A textile plant packs cones of yarn into cartons by hand, two shifts a day, and cannot keep the jobs filled. It wants a floor-mounted six-axis robot arm with an air gripper that lifts each cone and sets it down in the carton. The plant runs its machines itself and pays for their repairs, so its fitters must be able to change a motor beside the line and set the arm's position again without measuring instruments. With the drives off, each joint must still be movable by hand.

Cones stand close together in the carton. The hand may touch only the cone it carries, and its air lines must not catch on cartons or wrap round the arm. Lint and dust are everywhere; the hall is at 5 to 40 °C. Plant air is at 5 bar or more. The drives stand in a separate cabinet.

The maker is a foundry and machine shop. It cannot heat-treat castings itself, and no single tool may cost over €15,000.

| Target or limit | Value |
|---|---|
| Volume | 800 a year |
| Payload at the fingers, besides the gripper | 6 kg (usual cone about 2 kg) |
| Reach, first axis to wrist centre | 1.5 m |
| Working directions round the base | all, 360° |
| Speed, axes 1–3 / 4–6 | at least 125 / 280 °/s |
| Return to a point, at the fingers | ±0.5 mm |
| Hand beyond the tool face | within the cone's 220 mm |
| Cone tube | ISO 8489, 5°57', 28 mm bore at the nose |
| If the air fails | package stays held |
| Mass with tooling | at most 210 kg (hoist) |
| Floor plate | four M16 on a 280 mm square |
| Tool face | ISO 9409-1-40-4-M6 |
| Motor change | 90 minutes, no reducer opened |
| Running life | 20,000 h |
| Price without cabinet | at most €24,000 |

# The design

**What the joints must hold**

I start at the fingers, because every joint behind them pays for what happens there. The grip point lies 213 mm beyond the tool face, and the tool face 200 mm beyond axis 5. The payload alone therefore asks 6 × 9.81 × 0.413 = 24 N m of axis 5, and the wrist and gripper bring that to about 32. Axis 4 sees the same when the wrist is bent square to the forearm.

For the reach I take 160 mm from axis 1 to the shoulder, a 590 mm lower arm, an elbow rise of 200 mm and 723 mm to the wrist centre: 160 + 590 + √(723² + 200²) = 1,500 mm. Stretched out level, my mass estimate gives 468 N m at axis 2 and 177 at axis 3. Axis 1 carries no weight, but it must swing about 70 kg m².

**Where the lines run decides the layout**

A hose outside the forearm would wrap round it as axis 4 turns, so I want it to pass through axis 4. The usual place for the wrist motors is behind the elbow, with coaxial shafts through that same axis. The bore cannot hold both. The hose wins, and the two wrist motors go across the root of the forearm, 78 mm apart. They are 40 mm square, which leaves 38 mm between them for a 35 mm liner. Belts take their power to the wrist. The beam lies to the left of its axis, so the hose comes straight out of the root and passes on the right.

Axis 4 now needs a 62 mm bore but only 47 N m. The hollow reducer I buy for axis 1 has a 56 mm way through it and is rated 490 N m, ten times too much here. At this price I cut gears instead: 92/17 and 132/17, 42 in all. Spur gears have play. With 0.06 mm hobbed off each tooth, the last mesh has 0.12 mm at 66 mm radius, which is 0.75 mm at the fingers with the wrist bent. That is ±0.37 of my ±0.5 mm. So a loose second wheel runs beside the main one, and four springs press it on the pinion's other flanks: 38 N/mm × 4.5 mm × 4 × 51 mm = about 35 N m, against 32 needed at rest. A long 6 kg package asks all 35, so stiffer springs have to be worked out.

The harness has the same problem at axis 1. Outside, it would have to take 360° in a loop at floor level. I put motor 1 beside the axis, driving a 98-tooth wheel with 22 teeth, and let the wires rise through a tube with a 50 mm bore.

**Torque, axis by axis**

| Axis | Needed at rest, N m | Motor, N m × ratio | Rated / peak, N m | Speed, °/s |
|---|---|---|---|---|
| 1 | 0 | 4.1 × 145 | 475 / 1,225 | 144 |
| 2 | 468 | 5.4 × 119 | 500 / 1,029 | 140 |
| 3 | 177 | 2.4 × 126 | 240 / 612 | 153 |
| 4 | 32 | 1.27 × 42 | 47 / 140 | 320 |
| 5 | 32 | 0.48 × 107 | 36 / 96 | 380 |
| 6 | about 0, cone on its axis | 0.48 × 87.5 | 21 / 44 | 460 |

Losses take the rest of each product, except on axes 2 and 6, where the reducer sets the limit. Axes 1 to 3 have cycloidal reducers whose own angular-contact bearings carry the links. Axes 5 and 6 have hollow strain wave reducers on crossed rollers. The axis 6 drive passes through the hollow input of axis 5, then through mitre gears and a spur pair. All its open gears lie before the last reduction, which divides their play by 50.

**Castings, and why two metals**

Welded links would need jigs and hours of labour. Die casting would need tools far above €15,000. At 800 a year I sand cast every large piece and machine the seats. The lower arm, upper arm housing, gear cover, forearm, belt cover and tilt housing are aluminium A356, sent out for T6 before machining. Iron would be cheaper, but the lower arm casting of about 7 kg would then weigh about 19, and 12 kg more at 0.295 m asks 35 N m when axis 2 has 32 to spare. The lower arm is a closed box about 120 × 70 mm with 8 mm walls. Steel washers 3 mm thick spread its M10 screws over the aluminium.

The base does not move, so it is plain cast iron. The frame is ductile iron because of the stop. A fixed post would block part of the circle, so the frame's lug pushes a steel dog along a rod, 26 mm each way, before it meets a rubber buffer. At 144 °/s the stretched arm holds ½ × 70 × 2.51² = 220 J. I estimate 18 kN at the end of the squeeze. On a lever of 53 mm and a lug root of 40 × 27 mm that is 18,000 × 53 / 7,200 = 133 MPa, which I do not want in grey iron.

Gears, and the countershaft with its own teeth, are case-hardened 16MnCr5, hobbed and carburised. The other shafts are turned from 42CrMo4. Sheet covers and brackets are laser cut, which needs no tools, and lead boots, window caps and the cable hood are moulded rubber.

**Holding the cone**

Jaws round the outside would touch the neighbouring cones, so three toothed fingers spread inside the tube. The tube widens inward, and the fingers follow its taper. An air chuck gives 200 N a jaw at 4 bar. With an assumed friction of 0.5 and the taper's help, the pull-off force is about 0.64 × 600 = 380 N. Six kilograms at the full speed of axis 5 ask 168 N. If the air fails, a spring keeps 60 N a jaw: 115 N in all, against 59 N hanging at rest. A 6 kg package held level asks about 130 N of the upper finger, more than the spring gives. So a pilot-operated check valve on the chuck's ports traps the air, which keeps 200 N a jaw, and a button on it vents the chuck by hand.

**Cables, assembly and repair**

The harness leaves the frame, loops round shoulder and elbow in closed conduits, and ends at plugs in the upper arm housing. The wrist harness winds between the spindle and the hose liner. No cable crosses axes 5 and 6. The air tube and the valve's cable run outside, clipped to base, frame and lower arm, to a regulator and valve above the elbow. Motors 1 to 4 plug in behind two covers, and their leads enter through rubber boots that are drawn out from inside before a motor slides off. The wrist motors sit on slotted plates under the belt cover.

We build upward: reducer 1 under the frame, frame on base, motors 1 and 2, then the lower arm. The upper arm is built aside, with its housing and gear cover warmed to 80 °C so that the spindle bearings drop in. Forearm, wrist, belts, harnesses and covers follow. Axes 1 to 5 each have a pair of reamed 4 mm holes, and a pin gauge in both sets the zero; on axis 6 the hole of the tool pin is the second one, so the gripper and that pin have to come off first. Six buttons at the base each release one brake from the 24 V supply.

**Check against the brief**

- Volume: the processes suit 800 a year; the shop's hours per arm, and each pattern and mould against €15,000, are still to be worked out.
- Payload: not yet shown. On estimated masses every axis keeps within its rating at rest with the load's centre at the fingers, but axis 2 runs at 94% and axis 5 at 89% of rated torque. A 6 kg package as long as a cone has its centre some 55 mm further out and takes axis 5 to about 35 of its 36 N m. The links must be weighed before release, and an axis found over its rating needs a larger drive. Cycle heating is to be tested.
- Reach: met, 1,500 mm.
- Directions: the joint turns ±180°. The outside air tube and valve cable have a 700 mm loop to follow it; whether that reaches both ends freely is to be tested, as is the buffer's force.
- Speed: met by ratio, slowest 140 and 320 °/s. At their full speed the wrist motors run at 6,700 to 6,800 of their 7,000 rpm, so speed with 6 kg is to be tested.
- Return to a point: to be tested.
- Hand within 220 mm: met for the rigid parts as drawn, 119 mm across the check valve; the two hoses are to be tested over the whole turn of axis 6, beside cartons too. Near one end of its ±200° they are drawn more than half round the hand, so a rotary air joint or a smaller range must be found.
- Cone tube, floor plate and tool face: met. The shut fingers are 27 mm across for the 28 mm bore, the base takes four M16 on 280 mm, and the flange has four M6 on a 40 mm circle.
- Air failure: met by calculation for the usual cone at rest; in a fast swing to be tested. For a 6 kg package held level, met by calculation as long as the check valve keeps the air in: 200 N against about 130 at the upper finger. How long it holds is to be tested; after that the spring's 60 N would let the package slip.
- Mass: not yet shown. I specify 174 kg; my sum by links comes nearer 190, less than a tenth under the 210. The first arm must be weighed and the 174 put right.
- Motor change: missed on one point. Motors 2 and 3 carry the input gears of their reducers, and motor 1's pinion runs in the same oil as reducer 1, so changing any of the three opens a reducer's oil room. Motor 4 likewise opens the oil room of its gears, and must also be shifted on its screws to set its mesh. Keeping the oil shut in takes a coupling and a sealed input shaft for each motor, and larger castings; or may the fitters drain the oil, renew the O-ring and, on motor 4, measure the play as they set the mesh? The 90 minutes are to be tested.
- Joints moved by hand: to be tested. With brake 2 or 3 released, or that motor off, the arm drops, so a hoist must first carry it in a sling round the root of the forearm; a warning plate beside the brake buttons says so.
- Life: missed by the conduits, as said below; otherwise to be tested. The countershaft's front bearing is estimated at 27,000 h.
- Lint, dust, 5 to 40 °C: seals and sealant close the oil rooms, but the belt cover has no gasket. Whether it needs one, and the motors' heat at 40 °C, is to be tested.
- Price: not costed, which must be done before release. Sand casting, cut gears on axis 4 and laser-cut covers serve it.

Two more weak spots remain. At the ends of their ranges the conduit loops bend to about 59 and 45 mm radius, where 76 is usual, so I expect to replace conduits. Both loops must be longer; by how much, and how far they then stand out, has to be worked out. Axes 4 and 6 turn more than once round and have no hard stop; nobody may wind them on by hand with the brake released. The warning plate does not say so, and this stays open until each has a stop.

To the buyer: the longer conduits, the stiffer wheel springs, the stops for axes 4 and 6 and the cure for the gripper's hoses are not yet in the model that follows. They hold up its release, as do the weighing and the costing; the conduits drawn would not last the 20,000 h. The motor change waits for your answer.

design.py (build123d, millimetres) builds the pieces and their assembly, and ends with product, the parts list, where each made piece names the folder of its shop programs. Its other words: bodies: what moves as one, the first standing still; joins: how the copies of a body hold; joints: a tree, each at 0 in the pose drawn; stops: copies that meet at the end of a range; couples: gears, screws, belts and cables; springs: their two ends; order: each copy with the way it comes from, and how far; show: about six seconds of the product at work; stands: false if it is held, hung or bolted down; mounted: what a wall, door or bench holds; carries: the load of its use; yearly: how many are made in a year; spec: the ratings, loads, sizes and flows of such a product; drives: what moves each axis; tools: tool points with their payload; harnesses: wires and cables with their ends, holds and runs, cut to length. Part 1 of 5:

FILE: design.py
"""Six-axis arm of 1.5 m reach with a hollow forearm axis, dressed with an air gripper for yarn cones."""
import functools
import math
from collections import namedtuple

from build123d import *


# ---------------------------------------------------------------- kinds of size
# Each link has its own frame: x forward, y to the left, z up, with the arm upright and the forearm level.
# A machined feature is worked from one side ("+z", "-y" ...); its places (u, v) lie on the other two axes.
# An outline is a list of circles (u, v, r), anticlockwise, joined by tangents; a negative r is a hollow corner.
# A profile is a list of (diameter, place along the axis), with a chamfer as a third number.
Seat = namedtuple("Seat", "name side at d top floor cored lead fit island", defaults=(0, 0, False, 0))
Pocket = namedtuple("Pocket", "name side u v top floor corner")
Holes = namedtuple("Holes", "name side spots top d depth tap sink fit reamed countersink", defaults=(0, None, False, False, 0))  # reamed: in a jig, to its full depth
Groove = namedtuple("Groove", "name d start end")
Plate = namedtuple("Plate", "outline t holes windows tapped bend", defaults=((), (), (), None))
Gear = namedtuple("Gear", "module teeth start end")
Motor = namedtuple("Motor", "size length flange pilot pilot_h circle screw shaft reach sockets plugs")
Ring = namedtuple("Ring", "bore outside width")
Spring = namedtuple("Spring", "wire outside coils free fitted")
Clamp = namedtuple("Clamp", "bore centre length span screw")

PITCH = {3: 0.5, 4: 0.7, 5: 0.8, 6: 1, 8: 1.25, 10: 1.5, 12: 1.75, 16: 2}
TAP_DRILL = {3: 2.5, 4: 3.3, 5: 4.2, 6: 5, 8: 6.8, 10: 8.5, 12: 10.2}
CLEAR = {3: 3.4, 4: 4.5, 5: 5.5, 6: 6.6, 8: 9, 10: 11, 16: 18}
CAP_HEAD = {3: (5.5, 2.5), 4: (7, 3), 5: (8.5, 4), 6: (10, 5), 8: (13, 6), 10: (16, 8), 16: (24, 14)}  # ISO 4762: head, key
BUTTON_HEAD = {3: (5.7, 1.65, 2), 4: (7.6, 2.2, 2.5), 5: (9.5, 2.75, 3), 6: (10.5, 3.3, 4)}  # ISO 7380: head, height, key
SUNK_HEAD = {4: 8.96}  # ISO 10642
PLUG = {"Mini-Fit 2x3": (14.2, 10, 9), "JST PHD 2x5": (12.2, 5.4, 4.5), **{f"Micro-Fit 2x{n}": (3 * n + 1.3, 7.3, 6) for n in (3, 5, 6, 9)}}  # socket mouths


def sign(side):
    return -1 if side[0] == "-" else 1


def polar(r, angle, centre=(0, 0)):
    return centre[0] + r * math.cos(math.radians(angle)), centre[1] + r * math.sin(math.radians(angle))


def circle_of(count, d, first=0, centre=(0, 0)):
    return [polar(d / 2, first + 360 * k / count, centre) for k in range(count)]


def grid(us, vs):
    return [(u, v) for u in us for v in vs]


def about(middle, size):
    return middle - size / 2, middle + size / 2


def oblong(u, v, r):
    return [(u[1] - r, v[0] + r, r), (u[1] - r, v[1] - r, r), (u[0] + r, v[1] - r, r), (u[0] + r, v[0] + r, r)]


def grown(outline, by):
    return [(u, v, r + by) for u, v, r in outline]


def tapped(name, side, spots, top, m, length, sink=None):
    return Holes(name, side, spots, top, m, length + math.ceil(3 * PITCH[m]), length, sink)


def gauge_hole(side, spot, top, depth=8):
    """One of a reamed pair across a joint; a pin gauge enters both only at the axis's zero"""
    return Holes("gauge hole", side, [spot], top, 4, depth, reamed=True)


def boot_seat(side, spot, face):
    """The spot-faced hole by which a motor's leads enter a casting; face: the motor's side."""
    return Holes("lead way", side, [spot], face - sign(side) * LEAD_ROOM, BOOT_HOLE, 13, sink=(38, face))


def window(side, u, v, face, ledge, through):
    """The stepped opening for a window cap."""
    return [Pocket(name, side, about(u, WINDOW[0] - 2 * less), about(v, WINDOW[1] - 2 * less), top, floor, WINDOW_R - less)
            for name, less, top, floor in (("window ledge", 0, face + 1, ledge), ("window", WINDOW_LEDGE, ledge, through))]


def clearance(holes):
    return [(u, v, CLEAR[holes.d]) for u, v in holes.spots]


def grooved(d, middle):
    """The corners of an O-ring's groove in a spigot."""
    (start, end), floor = about(middle, O_RING_GROOVE[1]), d - 2 * O_RING_GROOVE[0]
    return [(d - SLIP, start), (floor, start), (floor, end), (d - SLIP, end)]


def centres(a, b):
    return a.module * (a.teeth + b.teeth) / 2


# ---------------------------------------------------------------- axes
SHOULDER_X, SHOULDER_Z = 160, 453
LOWER_ARM = 590
ELBOW_RISE = 200
FOREARM = 723
WRIST = 200
BASE_FRONT = -90
POSE = (-70, -1, 38, 0, 53, 0)
RANGES = ((-180, 180), (-90, 150), (-100, 80), (-200, 200), (-115, 135), (-200, 200))
SHOULDER = (SHOULDER_X, SHOULDER_Z)
ELBOW = (0, LOWER_ARM)
ROLL = (0, ELBOW_RISE)
WRIST_CENTRE = (FOREARM, 0)
CENTRE = (0, 0)

DRAFT = 1.2
STOCK = 3  # on cast faces that are machined
SHEET, THICK_SHEET, COVER = 1.9, 3.04, 4.76
GASKET, GASKET_GAP = 1.5, 1.3  # as cut and as squeezed
BEND_RADIUS, BEND_K = {SHEET: 2.5, THICK_SHEET: 5, COVER: 7}, 0.43
SLIP = 0.04  # comes off a spigot that slides into its seat
PRESS = 0.03  # the overlap of a shaft that is pressed in with its hole
SEAL_FIT, O_RING_CORD, O_RING_GROOVE = 0.3, 2, (1.65, 2.6)  # a seal's rubber coat over its bore; a groove's depth and width
GLUE_GAP = 0.2  # on a diameter; epoxy fills it and takes up the scatter of drawn tube
SHIM = 0.5  # picked at assembly for no end play
RING_FIT = 0.01  # makes the seat of a bearing's ring tight
SHRINK_FIT = 0.05  # P7; keeps an outer ring tight in an aluminium seat that is 30 K warm
BACKLASH, MESH_PLAY = 0.06, 0.06  # as hobbed off each tooth, and as left in the mean in a mesh that is set at assembly
# A motor's leads travel in a channel while it slides home. Their boot follows from inside: its barb snaps over the spot face, and its lip presses on the motor
BOOT_HOLE, LEAD_ROOM, LEAD_CHANNEL = 30, 12, 22
LEAD_BOOT = [(25.4, -10), (BOOT_HOLE + SEAL_FIT, -10, 0.6), (BOOT_HOLE + SEAL_FIT, 0), (BOOT_HOLE + 1.6, 0), (29, LEAD_ROOM + 0.6), (25.4, LEAD_ROOM + 0.6), (25, 0)]

# ---------------------------------------------------------------- motors, gears and bearings
MOTOR_1 = Motor(115, 204, 12, 95, 6, 130, 8, 19, 54.5, 40, ("Mini-Fit 2x3", "Micro-Fit 2x5"))
MOTOR_2 = Motor(115, 200, 12, 95, 6, 130, 8, 19, 55, 38, ("Mini-Fit 2x3", "Micro-Fit 2x5"))
MOTOR_3 = Motor(80, 136, 9, 70, 5, 90, 6, 16, 40, 23, ("Mini-Fit 2x3", "Micro-Fit 2x5"))
MOTOR_4 = Motor(60, 110, 7, 50, 5, 70, 5, 17, 20, 42, ("Micro-Fit 2x3", "Micro-Fit 2x5"))
WRIST_MOTOR = Motor(40, 118, 8, 30, 2.5, 46, 4, 8, 25, 96, ("Micro-Fit 2x3", "JST PHD 2x5"))
SOCKET_SPAN, O_RING_Z = 12, 2.5
MOTOR_SEAMS = (0.62, 0.83)  # where the brake housing and the end cap begin, as shares of the length
MOTOR_4_SEAL, MOTOR_4_FLOAT = 51, 0.5  # its O-ring lies in the flange's face, so that the motor can shift to set its mesh
WRIST_MOTOR_SPOTS = circle_of(2, WRIST_MOTOR.circle, 45)
MOTOR_1_BOX = ((-84, -50), (-34, 40), (-150, -60))  # terminal boxes
MOTOR_2_BOX = ((50, 92), (-40, 40), (-196, -122))
MOTOR_2_RIBS = ((12, -190, -140, "z", (64, 39)), (14, -115, -22, "z", (-55, 12)))
MOTOR_2_PLUGS = (("+y", (-22, -131), 18), ("-x", (-30, -160), 12))
KEY_2, KEY_3, PULLEY_KEY = (6, 12.3), (5, 10.3), (3, 5.4)
SHAFT_THREAD, INPUT_GRIP = 16, 10  # M6 in the shaft ends of motors 1 to 3
RATIO_1, RATIO_2, RATIO_3, RATIO_5, RATIO_6 = 32.54, 119, 126, 80, 50
WHEEL_1, PINION_1 = Gear(1.5, 98, 0, 16), Gear(1.5, 22, 0, 18)
WHEEL_4, SPRUNG_WHEEL, COUNTER_PINION = Gear(1, 132, 115, 131), Gear(1, 132, 107, 115), Gear(1, 17, 106, 131)
COUNTER_WHEEL, PINION_4 = Gear(0.8, 92, 91, 101), Gear(0.8, 17, 90, 102)
WHEEL_6, PINION_6 = Gear(1, 49, 141.5, 147.5), Gear(1, 28, 138, 148)
MITRE, MITRE_BORE = Gear(1, 20, 7.2, 13), 6  # its ends are measured from the apex
BEARING_71817, BEARING_71814 = Ring(85, 110, 13), Ring(70, 90, 10)  # angular contact, 25 degrees
BALL = 0.15  # radius of the balls, as a share of a bearing's outside less its bore
BEARING_6201, BEARING_6000, BEARING_6900, BEARING_688 = Ring(12, 32, 10), Ring(10, 26, 8), Ring(10, 22, 6), Ring(8, 16, 5)
TUBE_SEAL, SPINDLE_SEAL, REAR_SEAL, FLANGE_SEAL, INPUT_SEAL = Ring(56, 70, 8), Ring(95, 110, 9), Ring(70, 80, 5), Ring(50, 62, 5), Ring(22, 32, 4)
TRUNK_CLAMP, ARM_CLAMP, SMALL_CLAMP = Clamp(19, 14, 20, 38, 5), Clamp(20, 13, 18, 32, 5), Clamp(9.5, 9, 12, 22, 4)
GLAND, TRUNK_GLAND = Clamp(20, 5, 18, 46, 4), Clamp(19, 5, 14, 48, 4)  # their centre is the thickness of the flange
GLAND_HOLE = 25

# ---------------------------------------------------------------- base (its front looks toward -y)
FOOT, FOOT_T, FLOOR_BOLTS = 324, 18, 280
FLOOR_BOLT, FLOOR_WASHER = 40, Ring(17, 30, 3)
DRUM_D, BASE_H, DRUM_BORE = 296, 170, 266
DECK_UNDER, DECK_TOP = 80, 100
NECK, NECK_H = oblong((-123, 123), (60, 200), 12), 116
BOX_BACK, BACK_STOCK = 314, 5
BOX = oblong((-162, 162), (182, BOX_BACK + BACK_STOCK), 12)
BOX_FOOT, BOX_FOOT_T = oblong((-184, 184), (282, BOX_BACK - 1), 8), 14
BOX_ROOM, BOX_ROOM_Y = oblong((-150, 150), (10, 160), 14), (194, 298)
BOX_MOUTH = oblong((-134, 134), (24, 144), 12)
TUNNEL = oblong((-50, 50), (13, 70), 14)
TRUNK_WAY = Holes("harness way", "+y", [(0, 50)], 200, 30, 23, sink=(46, 203))
HUB_1_SCREWS = Holes("reducer screws", "-z", circle_of(9, 124, 30), DECK_UNDER, CLEAR[10], 27, sink=(20, DECK_UNDER - STOCK))
FLOOR_HOLES = Holes("floor bolts", "+z", grid(about(0, FLOOR_BOLTS), about(0, FLOOR_BOLTS)), FOOT_T - 3, CLEAR[16], 18, sink=(32, FOOT_T))
DRAIN_HOLES = Holes("drain holes", "+z", circle_of(6, 216), DECK_TOP + 5, 8, 29)
BASE_COVER_TAPS = tapped("connector plate", "+y", grid((-143, -48, 48, 143), (15, 153)), BOX_BACK, 5, 12)
TRUNK_TAPS = tapped("harness entry", "+y", circle_of(2, TRUNK_GLAND.span, 0, *TRUNK_WAY.spots), TRUNK_WAY.top, 4, 9, sink=(26, TRUNK_WAY.sink[1]))
BASE_HOSE, BASE_HOSE_TURN = (-132, 206), -25
BASE_HOSE_TAPS = Holes("hose clamp", "+z", circle_of(2, SMALL_CLAMP.span, BASE_HOSE_TURN, BASE_HOSE), BASE_H - 2, 4, 13, 11)
EARTH_TAP = tapped("earth screw", "+y", [(78, 50)], 200, 5, 11, sink=(26, 203))
# Axis 1 drains through the reducer's hub and a drilling in the deck
HUB_DRAIN, DRAIN_SEAL, DRAIN_Z = polar(72, 10), 8, 90
BASE_DRAIN = Holes("oil drain", "+x", [(HUB_DRAIN[1], DRAIN_Z)], 143, 10, 76, 12, (18, 148))
DECK_DRAIN = Holes("drain passage", "+z", [HUB_DRAIN], DECK_TOP - O_RING_GROOVE[0], 6.8, 8, sink=(12, DECK_TOP))
# Axis 1 stop: the frame's lug pushes a steel dog along a rod, so that the axis passes 180 degrees each way. At 181 the dog meets a long buffer,
# which takes the 220 J of the stretched arm in 27 mm, with 18 kN at the end
DOG_Y, DOG_ROD_Z, DOG_ROD, DOG_TRAVEL = 162.5, 98, (20, 240), 26
DOG_HALF, DOG_W, DOG_FOOT, DOG_TOP, DOG_PLAY = 17, 32, 79, 135, 0.5
DOG_SIDE = [(DOG_HALF - 2, DOG_FOOT + 2, 2), (DOG_HALF - 2, 111, 2), (DOG_HALF, 118.5, -5), (6.5, DOG_TOP - 3, 3)]
STOP_DOG = DOG_SIDE + [(-u, v, r) for u, v, r in DOG_SIDE[::-1]]
DOG_HOLE = Holes("rod hole", "+x", [(0, DOG_ROD_Z)], DOG_HALF, DOG_ROD[0] + DOG_PLAY, 2 * DOG_HALF)
BUFFER_D, BUFFER_LENGTH, BUFFER_X = 38, 60, DOG_TRAVEL + DOG_HALF
STOP_BUFFER = [(DOG_ROD[0], 0, 1), (BUFFER_D - 1, 0, 5), (BUFFER_D, BUFFER_LENGTH / 2), (BUFFER_D - 1, BUFFER_LENGTH, 5), (DOG_ROD[0], BUFFER_LENGTH, 1), (DOG_ROD[0] - 0.6, BUFFER_LENGTH / 2)]
DOG_WAYS = [Pocket("dog way", "+z", about(0, 2 * BUFFER_X + 30), about(DOG_Y, DOG_W + 2 * DOG_PLAY), NECK_H, DOG_FOOT - DOG_PLAY, 10),
            *[Pocket("buffer room", "+z", about(way * (BUFFER_X + BUFFER_LENGTH / 2), BUFFER_LENGTH), about(DOG_Y, 42), NECK_H, DOG_FOOT - DOG_PLAY, 10) for way in (-1, 1)]]
DOG_ROD_HOLES = [Holes("dog rod", side, [(DOG_Y, DOG_ROD_Z)], sign(side) * (DOG_ROD[1] / 2 + 3), DOG_ROD[0] - PRESS, 22, reamed=True) for side in ("-x", "+x")]
GAUGE_1_Z = 150
BASE_DRILLED = [*DOG_ROD_HOLES, gauge_hole("-y", (0, GAUGE_1_Z), -145)]
BASE_CUTS = [
    Pocket("sole", "-z", (-200, 200), (-190, 345), -STOCK, 0, 31.5),
    HUB_1_SCREWS,
    Seat("rim", "+z", CENTRE, 320, BASE_H + STOCK, BASE_H, cored=256),
    Seat("reducer seat", "+z", CENTRE, 170, DECK_TOP + 5, DECK_TOP, cored=44, lead=1, fit=True),
    Seat("tube seat", "+z", CENTRE, 70, DECK_TOP, DECK_TOP - 4, cored=44, lead=0.5, fit=True),
    Seat("cable way", "+z", CENTRE, 52, DECK_TOP - 4, DECK_UNDER - 4, cored=44),
    Seat("hose clamp seat", "+z", BASE_HOSE, 36, BASE_H, BASE_HOSE_TAPS.top),
    FLOOR_HOLES, BASE_HOSE_TAPS, *DOG_WAYS, DECK_DRAIN, BASE_DRAIN,
    Pocket("connector face", "+y", (-195, 195), (-30, 200), BOX_BACK + BACK_STOCK, BOX_BACK, 31.5),
    BASE_COVER_TAPS, EARTH_TAP, TRUNK_WAY, TRUNK_TAPS]

# Axis 1: hollow cycloidal reducer, heights above the sole
CASE_1_FLANGE, CASE_1_SEAL = (135, 155), 161
WHEEL_1_Z, TUBE_SEAL_Z = 182, 212
HUB_1_THREAD, INPUT_1_THREAD = (DECK_TOP, DECK_TOP + 24), (WHEEL_1_Z, WHEEL_1_Z - 12)
HUB_1 = [(56.4, DECK_TOP + O_RING_GROOVE[1]), (59.3, DECK_TOP + O_RING_GROOVE[1]), (59.3, DECK_TOP),
         (170 - SLIP, DECK_TOP, 1), (170 - SLIP, 122), (176, 122), (176, 150), (160, 150), (160, 166), (76.1, 166),
         (76.1, 148.05), (84.1, 148.05), (84.1, 140), (56.4, 140)]
CASE_1 = [(170.1, 110), (186, 110, 1), (186, 135), (222, 135, 1), (222, 155, 1), (182 - SLIP, 155), *grooved(182, CASE_1_SEAL), (182 - SLIP, 167, 1),
          (160.2, 167), (160.2, 150.05), (176.1, 150.05), (176.1, 121.95), (170.1, 121.95)]
INPUT_1 = [(60, 140.05), (84, 140.05), (84, 148), (76, 148), (76, 168), (100, 168), (100, WHEEL_1_Z), (68 - SLIP, WHEEL_1_Z), (68 - SLIP, WHEEL_1_Z + 5, 0.5), (60, WHEEL_1_Z + 5)]
CABLE_TUBE = [(50, DECK_TOP - 4, 1), (70 - SLIP, DECK_TOP - 4, 0.5), (70 - SLIP, DECK_TOP), (56, DECK_TOP), (56, 216, 1), (50, 216, 1)]
CENTRE_WHEEL = [(68, 0, 0.5), (150, 0, 0.5), (150, 16, 0.5), (104, 16, 0.5), (104, 10), (68, 10)]
CENTRE_WHEEL_HOLES = Holes("wheel screws", "+z", circle_of(6, 85), 10, CLEAR[5], 11)
PINION_1_Z, PINION_1_BORE, PINION_WASHER = 181, 16, Ring(6.6, 22, 2)
PINION_1_BLANK = [(PINION_1_BORE, 0, 0.5), (36, 0, 0.5), (36, PINION_1.end, 0.5), (PINION_1_BORE, PINION_1.end, 0.5)]
KEY_1, KEY_6 = (5, 10.3), (4, 12.8)  # DIN 6885: width, and the keyway's floor from the axis

# Connector plate and what it carries
POWER_SOCKET, POWER_CUT, POWER_FIXING = (78, 56), (66, 36), (83, 32)  # heavy-duty housing, size 10B
SIGNAL_SOCKET, SIGNAL_CUT, SIGNAL_FIXING = (9, 56), 20, 19.8  # M23 flange socket
SOCKET_BACK = 14
BOARD_T, BOARD_CORNER, STANDOFF = 1.6, 2, 12
MEASURE_BOARD_AT, MEASURE_BOARD = (-69, 84), (120, 100)
BRAKE_BOARD_AT, BRAKE_BOARD = (81, 115), (96, 50)
MEASURE_FIXING, BRAKE_FIXING = grid((-55, 0, 55), (-45, 45)), grid((-43, 43), (-20, 20))
BUTTONS, BUTTON_H = [(13 * k - 32.5, 2) for k in range(6)], 16  # their caps stand back from the membrane
BATTERY_AT, BATTERY, BATTERY_FIXING = (11, 111), (30, 38, 18), 52
BOARD_POSTS = ([(MEASURE_BOARD_AT[0] + u, MEASURE_BOARD_AT[1] + v) for u, v in MEASURE_FIXING]
               + [(BRAKE_BOARD_AT[0] + u, BRAKE_BOARD_AT[1] + v) for u, v in BRAKE_FIXING])
BUTTON_SPOTS = [(BRAKE_BOARD_AT[0] + u, BRAKE_BOARD_AT[1] + v) for u, v in BUTTONS]
BUTTON_SLOT = oblong(about(BRAKE_BOARD_AT[0], 80), about(BUTTON_SPOTS[0][1], 14), 5)
POWER_SPOTS = grid(about(POWER_SOCKET[0], POWER_FIXING[0]), about(POWER_SOCKET[1], POWER_FIXING[1]))
SIGNAL_SPOTS = grid(about(SIGNAL_SOCKET[0], SIGNAL_FIXING), about(SIGNAL_SOCKET[1], SIGNAL_FIXING))
BATTERY_SPOTS = grid([BATTERY_AT[0]], about(BATTERY_AT[1], BATTERY_FIXING))
BASE_COVER = Plate(oblong((-152, 152), (6, 162), 9), COVER,
                   clearance(BASE_COVER_TAPS) + [(*SIGNAL_SOCKET, SIGNAL_CUT)] + [(*p, CLEAR[3]) for p in BOARD_POSTS],
                   [oblong(about(POWER_SOCKET[0], POWER_CUT[0]), about(POWER_SOCKET[1], POWER_CUT[1]), 3), BUTTON_SLOT],
                   [(*p, 4) for p in POWER_SPOTS] + [(*p, 3) for p in SIGNAL_SPOTS + BATTERY_SPOTS])
BUTTON_MEMBRANE = Plate(grown(BUTTON_SLOT, 6), 0.8, [])
WARNING_PLATE = Plate(oblong((-8, 32), (80, 146), 3), 0.8)  # beside the brake buttons
BASE_GASKET = Plate(BASE_COVER.outline, GASKET, clearance(BASE_COVER_TAPS), [BOX_MOUTH])

# ---------------------------------------------------------------- frame
TABLE_D, TABLE_UNDER = 332, 173
TABLE = [(0, 152), (236, 152), (238, TABLE_UNDER), (TABLE_D, TABLE_UNDER), (TABLE_D - 4, 224), (0, 235)]
TABLE_RELIEF, TABLE_RIB = [(246, 165), (306, 165), (306, 210), (246, 210)], 30
FRAME_SIDE, COLUMN_LEFT, HOOD_LEFT, FRAME_WALL = -60, 88, 22, 11
COLUMN = [(129, 224, 32), (196, 302, 32), (196, 359, 32), (129, 359, 32)]
HOOD_TOP = 424
HOOD = [(115, 220, 20), (115, 354, 20), (44, HOOD_TOP - 20, 20), (-42, HOOD_TOP - 20, 20), (-42, 220, 20)]
HOOD_ROOM = [(128, 232, 12), (128, 340, 12), (44, HOOD_TOP - 24, 12), (-38, HOOD_TOP - 24, 12), (-38, 232, 12)]
BARREL_2_D, BARREL_END, MOTOR_FACE = 178, -78, 12
COLLAR, COLLAR_ENDS = [(174, 0), (192, 0), (190, 30), (177, 30)], (78, 152)  # the arch over motor 2, and the angles of its ends
EYE_AT, EYE_T = (88, 545), 18
EYE = [(*EYE_AT, 28), (95, 480, 15), (150, 525, 14)]
# Rows of the lug that strikes the stop dog: height, half width, inner side, outer side
FRONT_LUG = [(120, 11, 153, 174), (TABLE_UNDER, 20, 150, 177), (208, 20, 150, 175)]
LUG_BLEND, LUG_BLEND_X = [(25, TABLE_UNDER + 1.5, 1), (-25, TABLE_UNDER + 1.5, 1), (-25, TABLE_UNDER - 6, -6), (0, 150, 14), (25, TABLE_UNDER - 6, -6)], (153, 163)
STOP_RADIUS = 117
STOP_LUG = [(*polar(STOP_RADIUS, angle, SHOULDER), 12) for angle in (223.5, 256.5)]
MOTOR_1_ANGLE, MOTOR_1_Z = 77, 236
MOTOR_1_AT = polar(centres(WHEEL_1, PINION_1), MOTOR_1_ANGLE)
HATCH_Y, HATCH = -62, oblong((-40, 38), (252, 358), 12)
FRAME_CLAMP_Y, FRAME_CLAMP_Z, FRAME_GLAND = 8, 340, (82, 292)
WINDOW, WINDOW_R, WINDOW_LEDGE, WINDOW_RECESS = (50, 82), 16, 3, 2.5
CAP_DEPTH, CAP_WALL, CAP_RIM, CAP_SQUEEZE, CAP_BARB = 11, 2.5, 2, 0.3, 0.8
FRAME_WINDOW, FRAME_FRONT, FRAME_LEDGE = (-19, 338), 231, 221.5
WINDOW_BEAD = [(FRAME_FRONT - 31, z, 31) for z in (304, 357)]
CASE_FLANGE = (-68, -50)  # reducers 2 and 3
CASE_1_TAPS = tapped("reducer 1", "-z", circle_of(8, 204, MOTOR_1_ANGLE + 22.5), CASE_1_FLANGE[1], 10, 18)
CASE_2_TAPS = tapped("reducer 2", "-y", circle_of(16, 147, 11.25, SHOULDER), CASE_FLANGE[1], 6, 14)
MOTOR_1_TAPS = tapped("motor 1", "+z", circle_of(4, MOTOR_1.circle, 45, MOTOR_1_AT), MOTOR_1_Z, 8, 15)
MOTOR_2_TAPS = tapped("motor 2", "+y", circle_of(4, MOTOR_2.circle, 45, SHOULDER), MOTOR_FACE, 8, 15)
HATCH_TAPS = tapped("frame cover", "-y", grid((-45, 43), (249, 361)) + grid((-47, 45), [305]), HATCH_Y, 4, 8)
FRAME_CLAMP_TAPS = tapped("harness clamp", "-y", grid(about(0, TRUNK_CLAMP.span), [FRAME_CLAMP_Z]), FRAME_CLAMP_Y, 5, 9)
FRAME_HOSE = (-14, 278)
FRAME_HOSE_SPOTS = grid([FRAME_HOSE[0]], about(FRAME_HOSE[1], SMALL_CLAMP.span))
FRAME_GLAND_TAPS = tapped("cable entry", "-y", grid([FRAME_GLAND[0]], about(FRAME_GLAND[1], GLAND.span)), HATCH_Y, 4, 7)
FRAME_OIL = Holes("oil filler", "+z", [(-72, 30)], 228, 10, 28, 12, (18, 233))
FRAME_LEVEL = Holes("oil level", "+y", [(-6, 186)], 163, 10, 84, 12, (18, 167))
SHOULDER_OIL = Holes("oil plugs", "+y", [polar(66, angle, SHOULDER) for angle in (90, 180)], 8, 10, 29, 11, (16, MOTOR_FACE + STOCK))
SHOULDER_DRAIN = Holes("oil drain", "+x", [(-18, SHOULDER_Z - 64)], 214, 10, 56, 12, (16, 232))
FRAME_BOOTS = [boot_seat("+y", (MOTOR_1_AT[0], MOTOR_1_Z + MOTOR_1.sockets), MOTOR_1_AT[1] - MOTOR_1.size / 2),
               boot_seat("+z", (SHOULDER_X, MOTOR_FACE + MOTOR_2.sockets), SHOULDER_Z - MOTOR_2.size / 2)]
FRAME_CHANNELS = [Pocket("lead channel 1", "+y", about(MOTOR_1_AT[0], LEAD_CHANNEL), (MOTOR_1_Z + MOTOR_1.sockets, 334), HOOD_LEFT, FRAME_BOOTS[0].top, 10),
                  Pocket("lead channel 2", "+y", about(SHOULDER_X, BOOT_HOLE + 2), about(FRAME_BOOTS[1].sink[1], 2 * LEAD_ROOM), COLUMN_LEFT, MOTOR_FACE + MOTOR_2.sockets, 10)]
FRAME_DRILLED = [gauge_hole("+x", (0, GAUGE_1_Z), 177, 27), gauge_hole("-x", (-42, SHOULDER_Z), SHOULDER_X - BARREL_2_D / 2)]
FRAME_CUTS = [
    Seat("reducer face", "-z", CENTRE, 244, 152, CASE_1_FLANGE[1], cored=164),
    Seat("reducer seat", "-z", CENTRE, 182, CASE_1_FLANGE[1], 168, cored=164, lead=1, fit=True),
    Seat("seal seat", "-z", CENTRE, TUBE_SEAL.outside, TUBE_SEAL_Z - TUBE_SEAL.width, TUBE_SEAL_Z, cored=50, lead=1, fit=True),
    Seat("tube way", "-z", CENTRE, 58, TUBE_SEAL_Z, 221, cored=50),
    Pocket("gate flat", "-z", (-190, -164), (-45, 45), TABLE_UNDER, 214, 10),
    CASE_1_TAPS,
    Pocket("motor 1 face", "+z", (-70, 95), (27.5, 180), MOTOR_1_Z + 4, MOTOR_1_Z, 31.5),
    Seat("motor 1 pilot", "+z", MOTOR_1_AT, MOTOR_1.pilot, MOTOR_1_Z, MOTOR_1_Z - 7, lead=1, fit=True),
    Seat("pinion room", "+z", MOTOR_1_AT, 42, MOTOR_1_Z - 7, 174),
    MOTOR_1_TAPS, FRAME_OIL,
    Pocket("motor 2 face", "+y", about(SHOULDER_X + 3, 132), (393, 518), MOTOR_FACE + STOCK, MOTOR_FACE, 10),
    Seat("motor 2 pilot", "+y", SHOULDER, MOTOR_2.pilot, MOTOR_FACE, MOTOR_FACE - 7, lead=1, fit=True),
    Seat("shaft way", "+y", SHOULDER, 44, MOTOR_FACE - 7, -25),
    MOTOR_2_TAPS, SHOULDER_OIL, SHOULDER_DRAIN, FRAME_LEVEL, *FRAME_BOOTS, *FRAME_CHANNELS,
    Holes("lifting eye", "+y", [EYE_AT], EYE_T / 2, 25, EYE_T + 1),
    Seat("barrel end", "-y", SHOULDER, 196, BARREL_END - STOCK, BARREL_END, cored=150),
    Seat("V-ring seat", "-y", SHOULDER, 194, BARREL_END, BARREL_END + 5, island=168),
    Seat("flange room", "-y", SHOULDER, 160, BARREL_END, CASE_FLANGE[1], cored=126, lead=0.5),
    Seat("reducer seat", "-y", SHOULDER, 134, CASE_FLANGE[1], -20, cored=40, lead=1, fit=True),
    Pocket("cover face", "-y", (-72, 60), (236, 384), HATCH_Y - STOCK, HATCH_Y, 10),
    Pocket("entry face", "-y", about(FRAME_GLAND[0], 50), about(FRAME_GLAND[1], 70), HATCH_Y - STOCK, HATCH_Y, 10),
    Holes("cable way", "-y", [FRAME_GLAND], HATCH_Y, GLAND_HOLE, 16),
    Pocket("clamp seat", "-y", (-33, 33), about(FRAME_CLAMP_Z + 1, 30), FRAME_CLAMP_Y - STOCK, FRAME_CLAMP_Y, 10),
    CASE_2_TAPS, HATCH_TAPS, FRAME_CLAMP_TAPS, FRAME_GLAND_TAPS,
    *window("+x", *FRAME_WINDOW, FRAME_FRONT, FRAME_LEDGE, FRAME_FRONT - 30)]
FRAME_COVER = Plate(oblong((-54, 52), (240, 370), 10), COVER, clearance(HATCH_TAPS), tapped=[(*p, 4) for p in FRAME_HOSE_SPOTS])
FRAME_GASKET = Plate(FRAME_COVER.outline, GASKET, clearance(HATCH_TAPS), [HATCH])

# Axes 2 and 3: cycloidal reducers (flange, spigot, hub and input gear across)
REDUCER_2, REDUCER_3 = (159, 134, 118, 28), (133, 110, 94, 24)
HUB_FACE, CASE_BACK, CASE_SEAL = -88, -22, -28
HUB_THREAD = (HUB_FACE, HUB_FACE + 20)

# ---------------------------------------------------------------- lower arm
ARM_FACE, ARM_PARTING, ARM_HUB_BACK, ARM_WALL = -85, -108, -127, 8
SHOULDER_HUB_D, ELBOW_HUB_D = 180, 152
# Rows: height, half width, outer side, corner radius
ARM_ROWS = [(20, 68, -123, 12), (60, 66, -123, 12), (100, 64, -131, 13), (140, 62, -147, 15), (180, 61, -157, 16), (240, 60, -159, 16), (300, 59, -159, 16),
            (360, 58, -159, 16), (420, 57, -157, 16), (460, 56, -148, 15), (500, 55, -132, 13), (540, 54, -123, 12), (575, 53, -123, 12)]
ARM_INSIDE = -88
ARM_ROOM = (96, 508)
ARM_WINDOWS = (232, 408)
# Two hand holes with covers; the conduit's clamp shuts the end of each that looks toward its joint
ARM_CLAMPS, ARM_CLAMP_Y, ARM_COVER_Y = (138, 466), -135, -160
ARM_MOUTH, ARM_COVER_SPAN, ARM_COVER_SCREWS = (11, 62), (-9, 72), grid((-38, 38), [64])  # measured from the clamp
ARM_MOUTHS, ARM_RIMS = ([oblong(about(0, width), sorted(z + way * v for v in span), r) for z, way in zip(ARM_CLAMPS, (1, -1))]
                        for width, span, r in ((72, ARM_MOUTH, 14), (94, ARM_COVER_SPAN, 9)))
WASHER_Y, HUB_CAP = -109, Ring(111, 115, 10)
STOP_PIN_D, STOP_PIN_OUT, DAMPER_BORE = 20, 18, 19.4
DAMPER = [(DAMPER_BORE, 0, 0.8), (34, 0), (33, 21, 2), (0, 21), (0, STOP_PIN_OUT), (DAMPER_BORE, STOP_PIN_OUT)]
DAMPER_SPOTS = [polar(STOP_RADIUS, 90 + way * 26.5) for way in (-1, 1)]
ELBOW_STOP_RADIUS = 99
ELBOW_DAMPER = (0, LOWER_ARM - ELBOW_STOP_RADIUS)
SHOULDER_SCREWS = Holes("shoulder screws", "-y", circle_of(12, 92, 15), WASHER_Y, CLEAR[10], 22)
ELBOW_SCREWS = Holes("elbow screws", "-y", circle_of(10, 70, 0, ELBOW), WASHER_Y, CLEAR[10], 22)
STOP_PINS, ELBOW_PIN = (Holes("stop pins", "+y", spots, ARM_FACE, STOP_PIN_D - PRESS, length - STOP_PIN_OUT, fit=True) for spots, length in ((DAMPER_SPOTS, 60), ([ELBOW_DAMPER], 40)))
ARM_CLAMP_TAPS = tapped("harness clamps", "-y", grid(about(0, ARM_CLAMP.span), ARM_CLAMPS), ARM_CLAMP_Y, 5, 14)
ARM_COVER_TAPS = tapped("covers", "-y", [(u, z + way * v) for z, way in zip(ARM_CLAMPS, (1, -1)) for u, v in ARM_COVER_SCREWS], ARM_COVER_Y, 4, 8)
ARM_EARTH_TAP = Holes("earth screw", "-y", [(18, 172)], -102, 5, 11, 8.5, (22, -105))
ARM_HOSE = (22, 310)
ARM_HOSE_TAPS = Holes("hose clamp", "-y", grid(about(ARM_HOSE[0], SMALL_CLAMP.span), [ARM_HOSE[1]]), -157, 4, 11, 9)
ARM_DRILLED = [gauge_hole("-x", (-97, z), -d / 2) for z, d in ((0, SHOULDER_HUB_D), (LOWER_ARM, ELBOW_HUB_D))]
LOWER_ARM_CUTS = [
    Pocket("shoulder face", "+y", (-110, 110), (-110, 134), ARM_FACE + STOCK, ARM_FACE, 31.5),
    Pocket("elbow face", "+y", (-95, 95), (LOWER_ARM - 125, LOWER_ARM + 95), ARM_FACE + STOCK, ARM_FACE, 31.5),
    Pocket("gate flat", "+y", (-35, 35), (-114, -88), ARM_FACE, ARM_HUB_BACK - 1, 10),
    Seat("shoulder pilot", "+y", CENTRE, REDUCER_2[2], ARM_FACE, HUB_FACE, lead=0.5, fit=True),
    Seat("elbow pilot", "+y", ELBOW, REDUCER_3[2], ARM_FACE, HUB_FACE, lead=0.5, fit=True),
    *[cut for z in ARM_WINDOWS for cut in window("+y", 0, z, ARM_INSIDE, ARM_INSIDE - WINDOW_RECESS, ARM_INSIDE - ARM_WALL - 2)],
    *[Seat("screw room", "-y", at, HUB_CAP.outside, ARM_HUB_BACK, WASHER_Y, lead=1, fit=True) for at in (CENTRE, ELBOW)],
    *[Pocket("cover face", "-y", (-80, 80), about(z + way * 32, 110), ARM_COVER_Y - STOCK, ARM_COVER_Y, 31.5) for z, way in zip(ARM_CLAMPS, (1, -1))],
    *[Pocket("clamp seat", "-y", (-22, 22), about(z, 50), ARM_COVER_Y, ARM_CLAMP_Y, 10) for z in ARM_CLAMPS],
    Pocket("hose clamp seat", "-y", about(ARM_HOSE[0], 42), about(ARM_HOSE[1], 24), ARM_HOSE_TAPS.top - STOCK, ARM_HOSE_TAPS.top, 10),
    SHOULDER_SCREWS, ELBOW_SCREWS, STOP_PINS, ELBOW_PIN, ARM_CLAMP_TAPS, ARM_COVER_TAPS, ARM_HOSE_TAPS, ARM_EARTH_TAP]
ARM_COVER = Plate(oblong((-46, 46), ARM_COVER_SPAN, 8), SHEET, [(*p, CLEAR[4]) for p in ARM_COVER_SCREWS] + [(u, 0, CLEAR[5]) for u in about(0, ARM_CLAMP.span)])
SHOULDER_WASHER = Plate([(0, 0, 55)], THICK_SHEET, [(*p, CLEAR[10]) for p in SHOULDER_SCREWS.spots] + [(0, 0, 72)])
ELBOW_WASHER = Plate([(0, 0, 45)], THICK_SHEET, [(u, v - LOWER_ARM, CLEAR[10]) for u, v in ELBOW_SCREWS.spots] + [(0, 0, 50)])

# ---------------------------------------------------------------- upper arm housing
BARREL_3_D = 152
GEAR_BACK, GEAR_FLOOR, GEAR_JOINT, GEAR_FRONT, NOSE_END = 70, 88, 132, 168, 205
REAR_SEAL_X, REAR_BEARING, COUNTER_BEARINGS = 69, 77, (GEAR_FLOOR - BEARING_6900.width, GEAR_JOINT)
REAR_FACE, HOSE_WAY, RETAINER_X = GEAR_BACK - 6, 66, REAR_BEARING + BEARING_71814.width
GEAR_CASE = [(126, 84, 24), (126, 166, 24), (36, 254, 24), (0, 255, 24), (-54, 253.5, 24), (-54, 128, 24), (-6, 82, 24)]
GEAR_ROOM = [(*ROLL, 70), (14, 98, 22), (110, 100, 24), (110, 158, 24)]
COVER_ROOM = [(2, 94, 12), (116, 92, 14), (116, 160, 14), (98, 178, 12), (56, 148, -30), (8, 160, 10), (-42, 160, 10), (-42, 134, 10)]
COUNTER_ANGLE, MOTOR_4_ANGLE = -41, -26
COUNTER_AT = polar(centres(WHEEL_4, COUNTER_PINION), COUNTER_ANGLE, ROLL)
MOTOR_4_SHIFT = (2 * BACKLASH - MESH_PLAY) / (2 * math.tan(math.radians(20)))
MOTOR_4_AT = polar(centres(COUNTER_WHEEL, PINION_4) - MOTOR_4_SHIFT, MOTOR_4_ANGLE, COUNTER_AT)
LID_Z, CHEST_RIGHT, CHEST_LEFT = 160, -78, 62
CHEST = oblong((-56, 100), (43, LID_Z + 4), 8)
CHEST_ROOM = [(70, 59, 8), (70, LID_Z - 24, 8), (-38, LID_Z - 24, 8), (-38, 82, 8), (0, 0, -78)]
CHEST_MOUTH = oblong((-38, 46), (-56, 42), 14)
ELBOW_STOPS = [[(50, 25, 16), (*polar(ELBOW_STOP_RADIUS, 9.5), 12), (80, 60, 16)], [(*polar(ELBOW_STOP_RADIUS, 150.5), 12), (-45, 40, 16), (-45, 62, 16)]]
HOUSING_GLAND = (-4, 106)
LID_TAPS = tapped("housing cover", "+z", grid((-44, 4, 52), (-65, 51)) + grid((-46, 54), [-30]), LID_Z, 6, 12)
CASE_3_TAPS = tapped("reducer 3", "-y", circle_of(16, 123, 11.25), CASE_FLANGE[1], 5, 14)
MOTOR_3_TAPS = tapped("motor 3", "+y", circle_of(4, MOTOR_3.circle, 45), MOTOR_FACE, 6, 13)
MOTOR_4_TAPS = tapped("motor 4", "-x", circle_of(4, MOTOR_4.circle, 45, MOTOR_4_AT), GEAR_BACK, 5, 11)
GEAR_COVER_TAPS = tapped("gear cover", "+x", [(135, 75), (137, 175), (92, 218), (46, 264), (-62, 262), (-64, 128), (-6, 72), (64, 69)], GEAR_JOINT, 6, 14)
GEAR_DOWELS = Holes("dowels", "+x", [(-67, 246), (112, 68)], GEAR_JOINT, 6, 9, fit=True)
EQUIPMENT_TAPS = tapped("equipment holes", "-y", [(-22, 146), (30, 146), (84, 140)], CHEST_RIGHT, 8, 12)
HOUSING_GLAND_TAPS = tapped("cable entry", "-y", grid(about(HOUSING_GLAND[0], GLAND.span), [HOUSING_GLAND[1]]), CHEST_RIGHT, 4, 8)
ELBOW_OIL = SHOULDER_OIL._replace(spots=[polar(48.5, angle) for angle in (180, 270)])
HOUSING_OIL = Holes("oil plugs", "+y", [(106, 104), (106, 150)], 151, 10, 24, 21, (18, 154))
HOUSING_BOOTS = [boot_seat("-z", (0, MOTOR_FACE + MOTOR_3.sockets), MOTOR_3.size / 2),
                 boot_seat("+y", (GEAR_BACK - MOTOR_4.sockets, MOTOR_4_AT[1]), MOTOR_4_AT[0] - MOTOR_4.size / 2)]
HOUSING_CHANNELS = [Pocket("lead channel 3", "+y", about(0, BOOT_HOLE + 2), about(MOTOR_3.size / 2, 2 * LEAD_ROOM), CHEST_LEFT, MOTOR_FACE + MOTOR_3.sockets, 10),
                    Pocket("lead channel 4", "+y", (-24, GEAR_BACK - MOTOR_4.sockets), about(MOTOR_4_AT[1], LEAD_CHANNEL), CHEST_LEFT, HOUSING_BOOTS[1].top, 10)]
RETAINER_SCREWS = Holes("retainer screws", "-x", [polar(51, 90 + 63 * k, ROLL) for k in range(-2, 3)], REAR_FACE, CLEAR[4], 25, countersink=11.2)
BORE_CAP_TAPS = tapped("bore cap", "-x", circle_of(2, 100, 0, ROLL), REAR_FACE, 4, 9)
BRACKET_TAPS = tapped("plug bracket", "+z", grid((-10, 16), [-24]), 80, 4, 8)
HOUSING_GAUGE = gauge_hole("-x", (-42, 0), -BARREL_3_D / 2)
HOUSING_CUTS = [
    Pocket("right side", "-y", (-110, 135), (-110, 195), CHEST_RIGHT - STOCK, CHEST_RIGHT, 31.5),
    Seat("V-ring seat", "-y", CENTRE, 168, BARREL_END, BARREL_END + 5, island=142),
    Seat("flange room", "-y", CENTRE, 134, BARREL_END, CASE_FLANGE[1], cored=102, lead=0.5),
    Seat("reducer seat", "-y", CENTRE, 110, CASE_FLANGE[1], -20, lead=1, fit=True),
    CASE_3_TAPS, EQUIPMENT_TAPS, HOUSING_GLAND_TAPS,
    Holes("cable way", "-y", [HOUSING_GLAND], CHEST_RIGHT, GLAND_HOLE, 16),
    Pocket("motor 3 face", "+y", (-52, 52), (-52, 42), MOTOR_FACE + STOCK, MOTOR_FACE, 10),
    Seat("motor 3 pilot", "+y", CENTRE, MOTOR_3.pilot, MOTOR_FACE, MOTOR_FACE - 6, lead=1, fit=True),
    Seat("shaft way", "+y", CENTRE, 36, MOTOR_FACE - 6, -21),
    MOTOR_3_TAPS, HOUSING_OIL, ELBOW_OIL,
    Pocket("joint face", "+x", (-110, 185), (28, 308), GEAR_JOINT + STOCK, GEAR_JOINT, 31.5),
    Seat("retainer face", "+x", ROLL, 114, RETAINER_X + STOCK, RETAINER_X),
    Seat("spindle bearing", "+x", ROLL, BEARING_71814.outside - SHRINK_FIT, RETAINER_X, REAR_BEARING, lead=0.5, fit=True),
    Seat("circlip room", "+x", ROLL, 85, REAR_BEARING, REAR_SEAL_X + REAR_SEAL.width),
    Seat("seal seat", "+x", ROLL, REAR_SEAL.outside, REAR_SEAL_X + REAR_SEAL.width, REAR_SEAL_X, lead=0.5, fit=True),
    Seat("hose way", "+x", ROLL, HOSE_WAY, REAR_SEAL_X, REAR_FACE - 1),
    Seat("lever notch", "+x", (133, 198), 24, GEAR_JOINT, GEAR_JOINT - 10),
    Seat("countershaft bearing", "+x", COUNTER_AT, BEARING_6900.outside, GEAR_FLOOR, COUNTER_BEARINGS[0], lead=0.5, fit=True),
    Seat("bearing relief", "+x", COUNTER_AT, 18, COUNTER_BEARINGS[0], GEAR_FLOOR - 8),
    GEAR_COVER_TAPS, GEAR_DOWELS,
    Pocket("motor 4 face", "-x", (CHEST_LEFT + 1, 225), about(MOTOR_4_AT[1] - 5, 110), GEAR_BACK - 6, GEAR_BACK, 31.5),
    Seat("motor 4 pilot", "-x", MOTOR_4_AT, MOTOR_4.pilot + MOTOR_4_FLOAT, GEAR_BACK, GEAR_BACK + 6, fit=True),
    Holes("pinion way", "-x", [MOTOR_4_AT], GEAR_BACK + 6, 22, 14),
    MOTOR_4_TAPS,
    Pocket("cover face", "+z", (-90, 62), (-115, 100), LID_Z + 4, LID_Z, 31.5),
    LID_TAPS,
    Pocket("bracket seat", "+z", (-28, 34), (-42, -4), BRACKET_TAPS.top + STOCK, BRACKET_TAPS.top, 10),
    Pocket("gate flat", "-z", (-30, 30), (-28, 26), -79, -74, 10),
    *HOUSING_BOOTS, *HOUSING_CHANNELS]
NOSE = [(0, GEAR_FRONT - 5), (138, GEAR_FRONT - 5), (126, NOSE_END + 2), (0, NOSE_END + 2)]
NOSE_BEARING = 178
COUNTER_SHIM_X = GEAR_JOINT + BEARING_6201.width  # the shim lies in the cover, which slides off this bearing
COVER_GAUGE = gauge_hole("+z", (182, 0), ELBOW_RISE + 76)
GEAR_COVER_SCREWS = Holes("cover screws", "+x", GEAR_COVER_TAPS.spots, GEAR_JOINT + 18, CLEAR[6], 19, sink=(12, GEAR_JOINT + 18 + STOCK))
SCALLOPS = [[(*spot, 7), (*polar(22, angle, spot), 14)] for spot, angle in zip(GEAR_COVER_TAPS.spots, (-45, 25, 45, 70, 135, 200, -100, -90))]  # the screws' pockets open to the edge
COVER_RIBS = [[(*polar(60, angle, ROLL), 4), (*polar(reach, angle, ROLL), 4)] for angle, reach in ((-24, 150), (-52, 160))]
COVER_DRAIN = Holes("oil drain", "+x", [(67, 88)], GEAR_FRONT - 1.5, 10, 14, 12, (18, GEAR_FRONT))
GEAR_COVER_CUTS = [
    Pocket("joint face", "-x", (-110, 185), (28, 308), GEAR_JOINT - STOCK, GEAR_JOINT, 31.5),
    Seat("collar room", "-x", ROLL, 108, GEAR_JOINT, 145, cored=96, lead=1),
    Seat("spindle way", "-x", ROLL, 103, 145, NOSE_BEARING + 1, cored=96),
    Seat("countershaft bearing", "-x", COUNTER_AT, BEARING_6201.outside, GEAR_JOINT, COUNTER_SHIM_X + SHIM, lead=0.5, fit=True),
    Seat("bearing relief", "-x", COUNTER_AT, 27, COUNTER_SHIM_X + SHIM, COUNTER_SHIM_X + 2),
    GEAR_DOWELS._replace(side="-x"),
    Seat("nose end", "+x", ROLL, 140, NOSE_END + 2, NOSE_END, cored=96),
    Seat("spindle bearing", "+x", ROLL, BEARING_71817.outside - SHRINK_FIT, NOSE_END, NOSE_BEARING, cored=96, lead=1, fit=True),
    GEAR_COVER_SCREWS, COVER_DRAIN]
# The wrist harness rises in its sleeve through a membrane grommet and runs under a hood to the cap that shuts the spindle's bore
ROLL_CLAMP_X, GROMMET_X, WRIST_BUNDLE = 8, -20, 10
CABLE_SLOT = [(x, 0, 11) for x in about(GROMMET_X, 12)]
ROLL_CLAMP_SPOTS = grid([ROLL_CLAMP_X], about(0, SMALL_CLAMP.span))
BORE_CAP_X, BORE_CAP_T, BORE_CAP_SPIGOT, CONDUIT_EYE, HARNESS_EYE = 64.7, 3, 4, (5.8, 0.5), (0, -24.5)
BORE_CAP = [(*polar(reach, 90 * k), r) for k, (reach, r) in enumerate([(BORE_CAP_TAPS.spots[0][0], 7), (1, HOSE_WAY / 2 + 2)] * 2)]
CABLE_HOOD, CABLE_HOOD_H, CABLE_HOOD_WALL, CABLE_HOOD_EAR = oblong((-44, 19), (-20, 20), 5), 21.5, 2.5, 3
HOOD_TUNNEL, HOOD_TUNNEL_H, CABLE_HOOD_SPOTS = 28, 18.5, grid((-24, 34), (-26, 26))
HOUSING_COVER = Plate(oblong((-53, 61), (-74, 59), 8), COVER, clearance(LID_TAPS), [CABLE_SLOT], [(*p, 4) for p in ROLL_CLAMP_SPOTS + CABLE_HOOD_SPOTS])
HOUSING_GASKET = Plate(HOUSING_COVER.outline, GASKET, clearance(LID_TAPS), [CHEST_MOUTH])

# Axis 4: the spindle's bearings stand back to back, shrunk into their seats. The forearm's screws preload them through a picked shim and a sleeve,
# against a circlip behind the rear inner ring
SPINDLE_END, SPINDLE_BORE, WHEEL_SEAT, COLLAR_X = 211, 62, 75, WHEEL_4.end

SLEEVE_X, SPINDLE_SHIM_X = NOSE_BEARING + BEARING_71817.width, 207.5
SPINDLE = [(SPINDLE_BORE, 70, 1.5), (70 - SLIP, 70, 1), (70 - SLIP, REAR_BEARING - 2), (70 + RING_FIT, REAR_BEARING - 1), (70 + RING_FIT, RETAINER_X), (73, RETAINER_X), (73, 101.5),
           (WHEEL_SEAT - SLIP, 101.5, 0.5), (WHEEL_SEAT - SLIP, COLLAR_X), (106, COLLAR_X, 0.5), (106, COLLAR_X + 12, 0.5), (90, COLLAR_X + 12), (90, NOSE_BEARING - 2),
           (85 + RING_FIT, NOSE_BEARING - 2), (85 + RING_FIT, SLEEVE_X - 1), (85 - SLIP, SLEEVE_X), (85 - SLIP, SPINDLE_END, 1), (SPINDLE_BORE, SPINDLE_END, 1)]
CIRCLIP_T, CIRCLIP_GROOVE, WHEEL_FLOAT = 2.5, 2.65, 0.15  # DIN 471, 70 and 75
SPINDLE_GROOVES = [Groove("circlip groove", d - 3, x - CIRCLIP_T, x - CIRCLIP_T + CIRCLIP_GROOVE) for d, x in ((70, REAR_BEARING), (WHEEL_SEAT, SPRUNG_WHEEL.start - WHEEL_FLOAT))]
BEARING_RETAINER = Plate([(0, 0, 56)], THICK_SHEET, [(0, 0, 84)], tapped=[(u, v - ELBOW_RISE, 4) for u, v in RETAINER_SCREWS.spots])
SLEEVE_RECESS = (85 + 2 * O_RING_GROOVE[0], SPINDLE_SHIM_X - O_RING_GROOVE[1])
PRELOAD_SLEEVE = [(85, SLEEVE_X, 0.5), (92, SLEEVE_X), (92, SLEEVE_X + 2), (SPINDLE_SEAL.bore, SLEEVE_X + 2, 0.5), (SPINDLE_SEAL.bore, SPINDLE_SHIM_X, 1),
                  (SLEEVE_RECESS[0], SPINDLE_SHIM_X), SLEEVE_RECESS, (85, SLEEVE_RECESS[1])]
# A loose wheel beside the spindle wheel is sprung against the pinion's other flanks with 36 N m, and so follows the run-out of the hardened teeth.
# Each spring lies half in either wheel; a pin through both keeps them wound up until they are in mesh
WHEEL_SPRING, SPRING_RADIUS, SPRING_POCKET = Spring(1.8, 10, 5, 22.5, 18), 51, (23, 13.5, 5.2)
WHEEL_4_TWIST = 0.043  # of each wheel, until its flanks touch
WIND_UP_HOLE = (polar(58.5, 45), 4)
SPINDLE_WHEEL_HOLES = Holes("wheel screws", "-z", circle_of(8, 96, 22.5), WHEEL_4.start + 5.5, CLEAR[5], 12, sink=(9.5, WHEEL_4.start))
SPINDLE_COLLAR_TAPS = Holes("wheel screws", "-z", SPINDLE_WHEEL_HOLES.spots, COLLAR_X, 5, 16, 14)
SPINDLE_END_TAPS = tapped("forearm screws", "+z", circle_of(8, 74, 22.5), SPINDLE_END, 5, 14)


def wheel_blank(gear):
    tips = gear.module * (gear.teeth + 2)
    return [(WHEEL_SEAT, gear.start, 0.5), (tips, gear.start, 0.5), (tips, gear.end, 0.5), (WHEEL_SEAT, gear.end, 0.8)]


def spring_cuts(gear, side, behind=0):
    """A wheel's four spring pockets, set back by so much along its circle, and its hole for the pin."""
    length, width, depth = SPRING_POCKET
    middles = [polar(behind, 90 * k - 90, polar(SPRING_RADIUS, 90 * k)) for k in range(4)]
    pockets = [Pocket("spring pocket", side, about(u, a), about(v, b), WHEEL_4.start, WHEEL_4.start - sign(side) * depth, 2)
               for (u, v), (a, b) in zip(middles, [(width, length), (length, width)] * 2)]
    return [*pockets, Holes("wind-up hole", side, [WIND_UP_HOLE[0]], WHEEL_4.start, WIND_UP_HOLE[1], gear.end - gear.start + 1)]


SPINDLE_WHEEL_CUTS = [SPINDLE_WHEEL_HOLES, *spring_cuts(WHEEL_4, "-z")]
SPRUNG_WHEEL_CUTS = spring_cuts(SPRUNG_WHEEL, "+z", SPRING_POCKET[0] - WHEEL_SPRING.fitted)
COUNTER_SEAT, COUNTER_JOURNAL, FRONT_JOURNAL = 12, BEARING_6900.bore + RING_FIT / 2, BEARING_6201.bore + RING_FIT / 2
COUNTERSHAFT = [(0, 82), (COUNTER_JOURNAL, 82, 0.5), (COUNTER_JOURNAL, GEAR_FLOOR), (COUNTER_SEAT + PRESS, GEAR_FLOOR, 0.3), (COUNTER_SEAT + PRESS, 104), (14, 104), (14, COUNTER_PINION.start),
                (19, COUNTER_PINION.start, 0.5), (19, COUNTER_PINION.end, 0.5), (14.4, COUNTER_PINION.end), (14.4, GEAR_JOINT), (FRONT_JOURNAL, GEAR_JOINT),
                (FRONT_JOURNAL, COUNTER_SHIM_X, 0.5), (0, COUNTER_SHIM_X)]
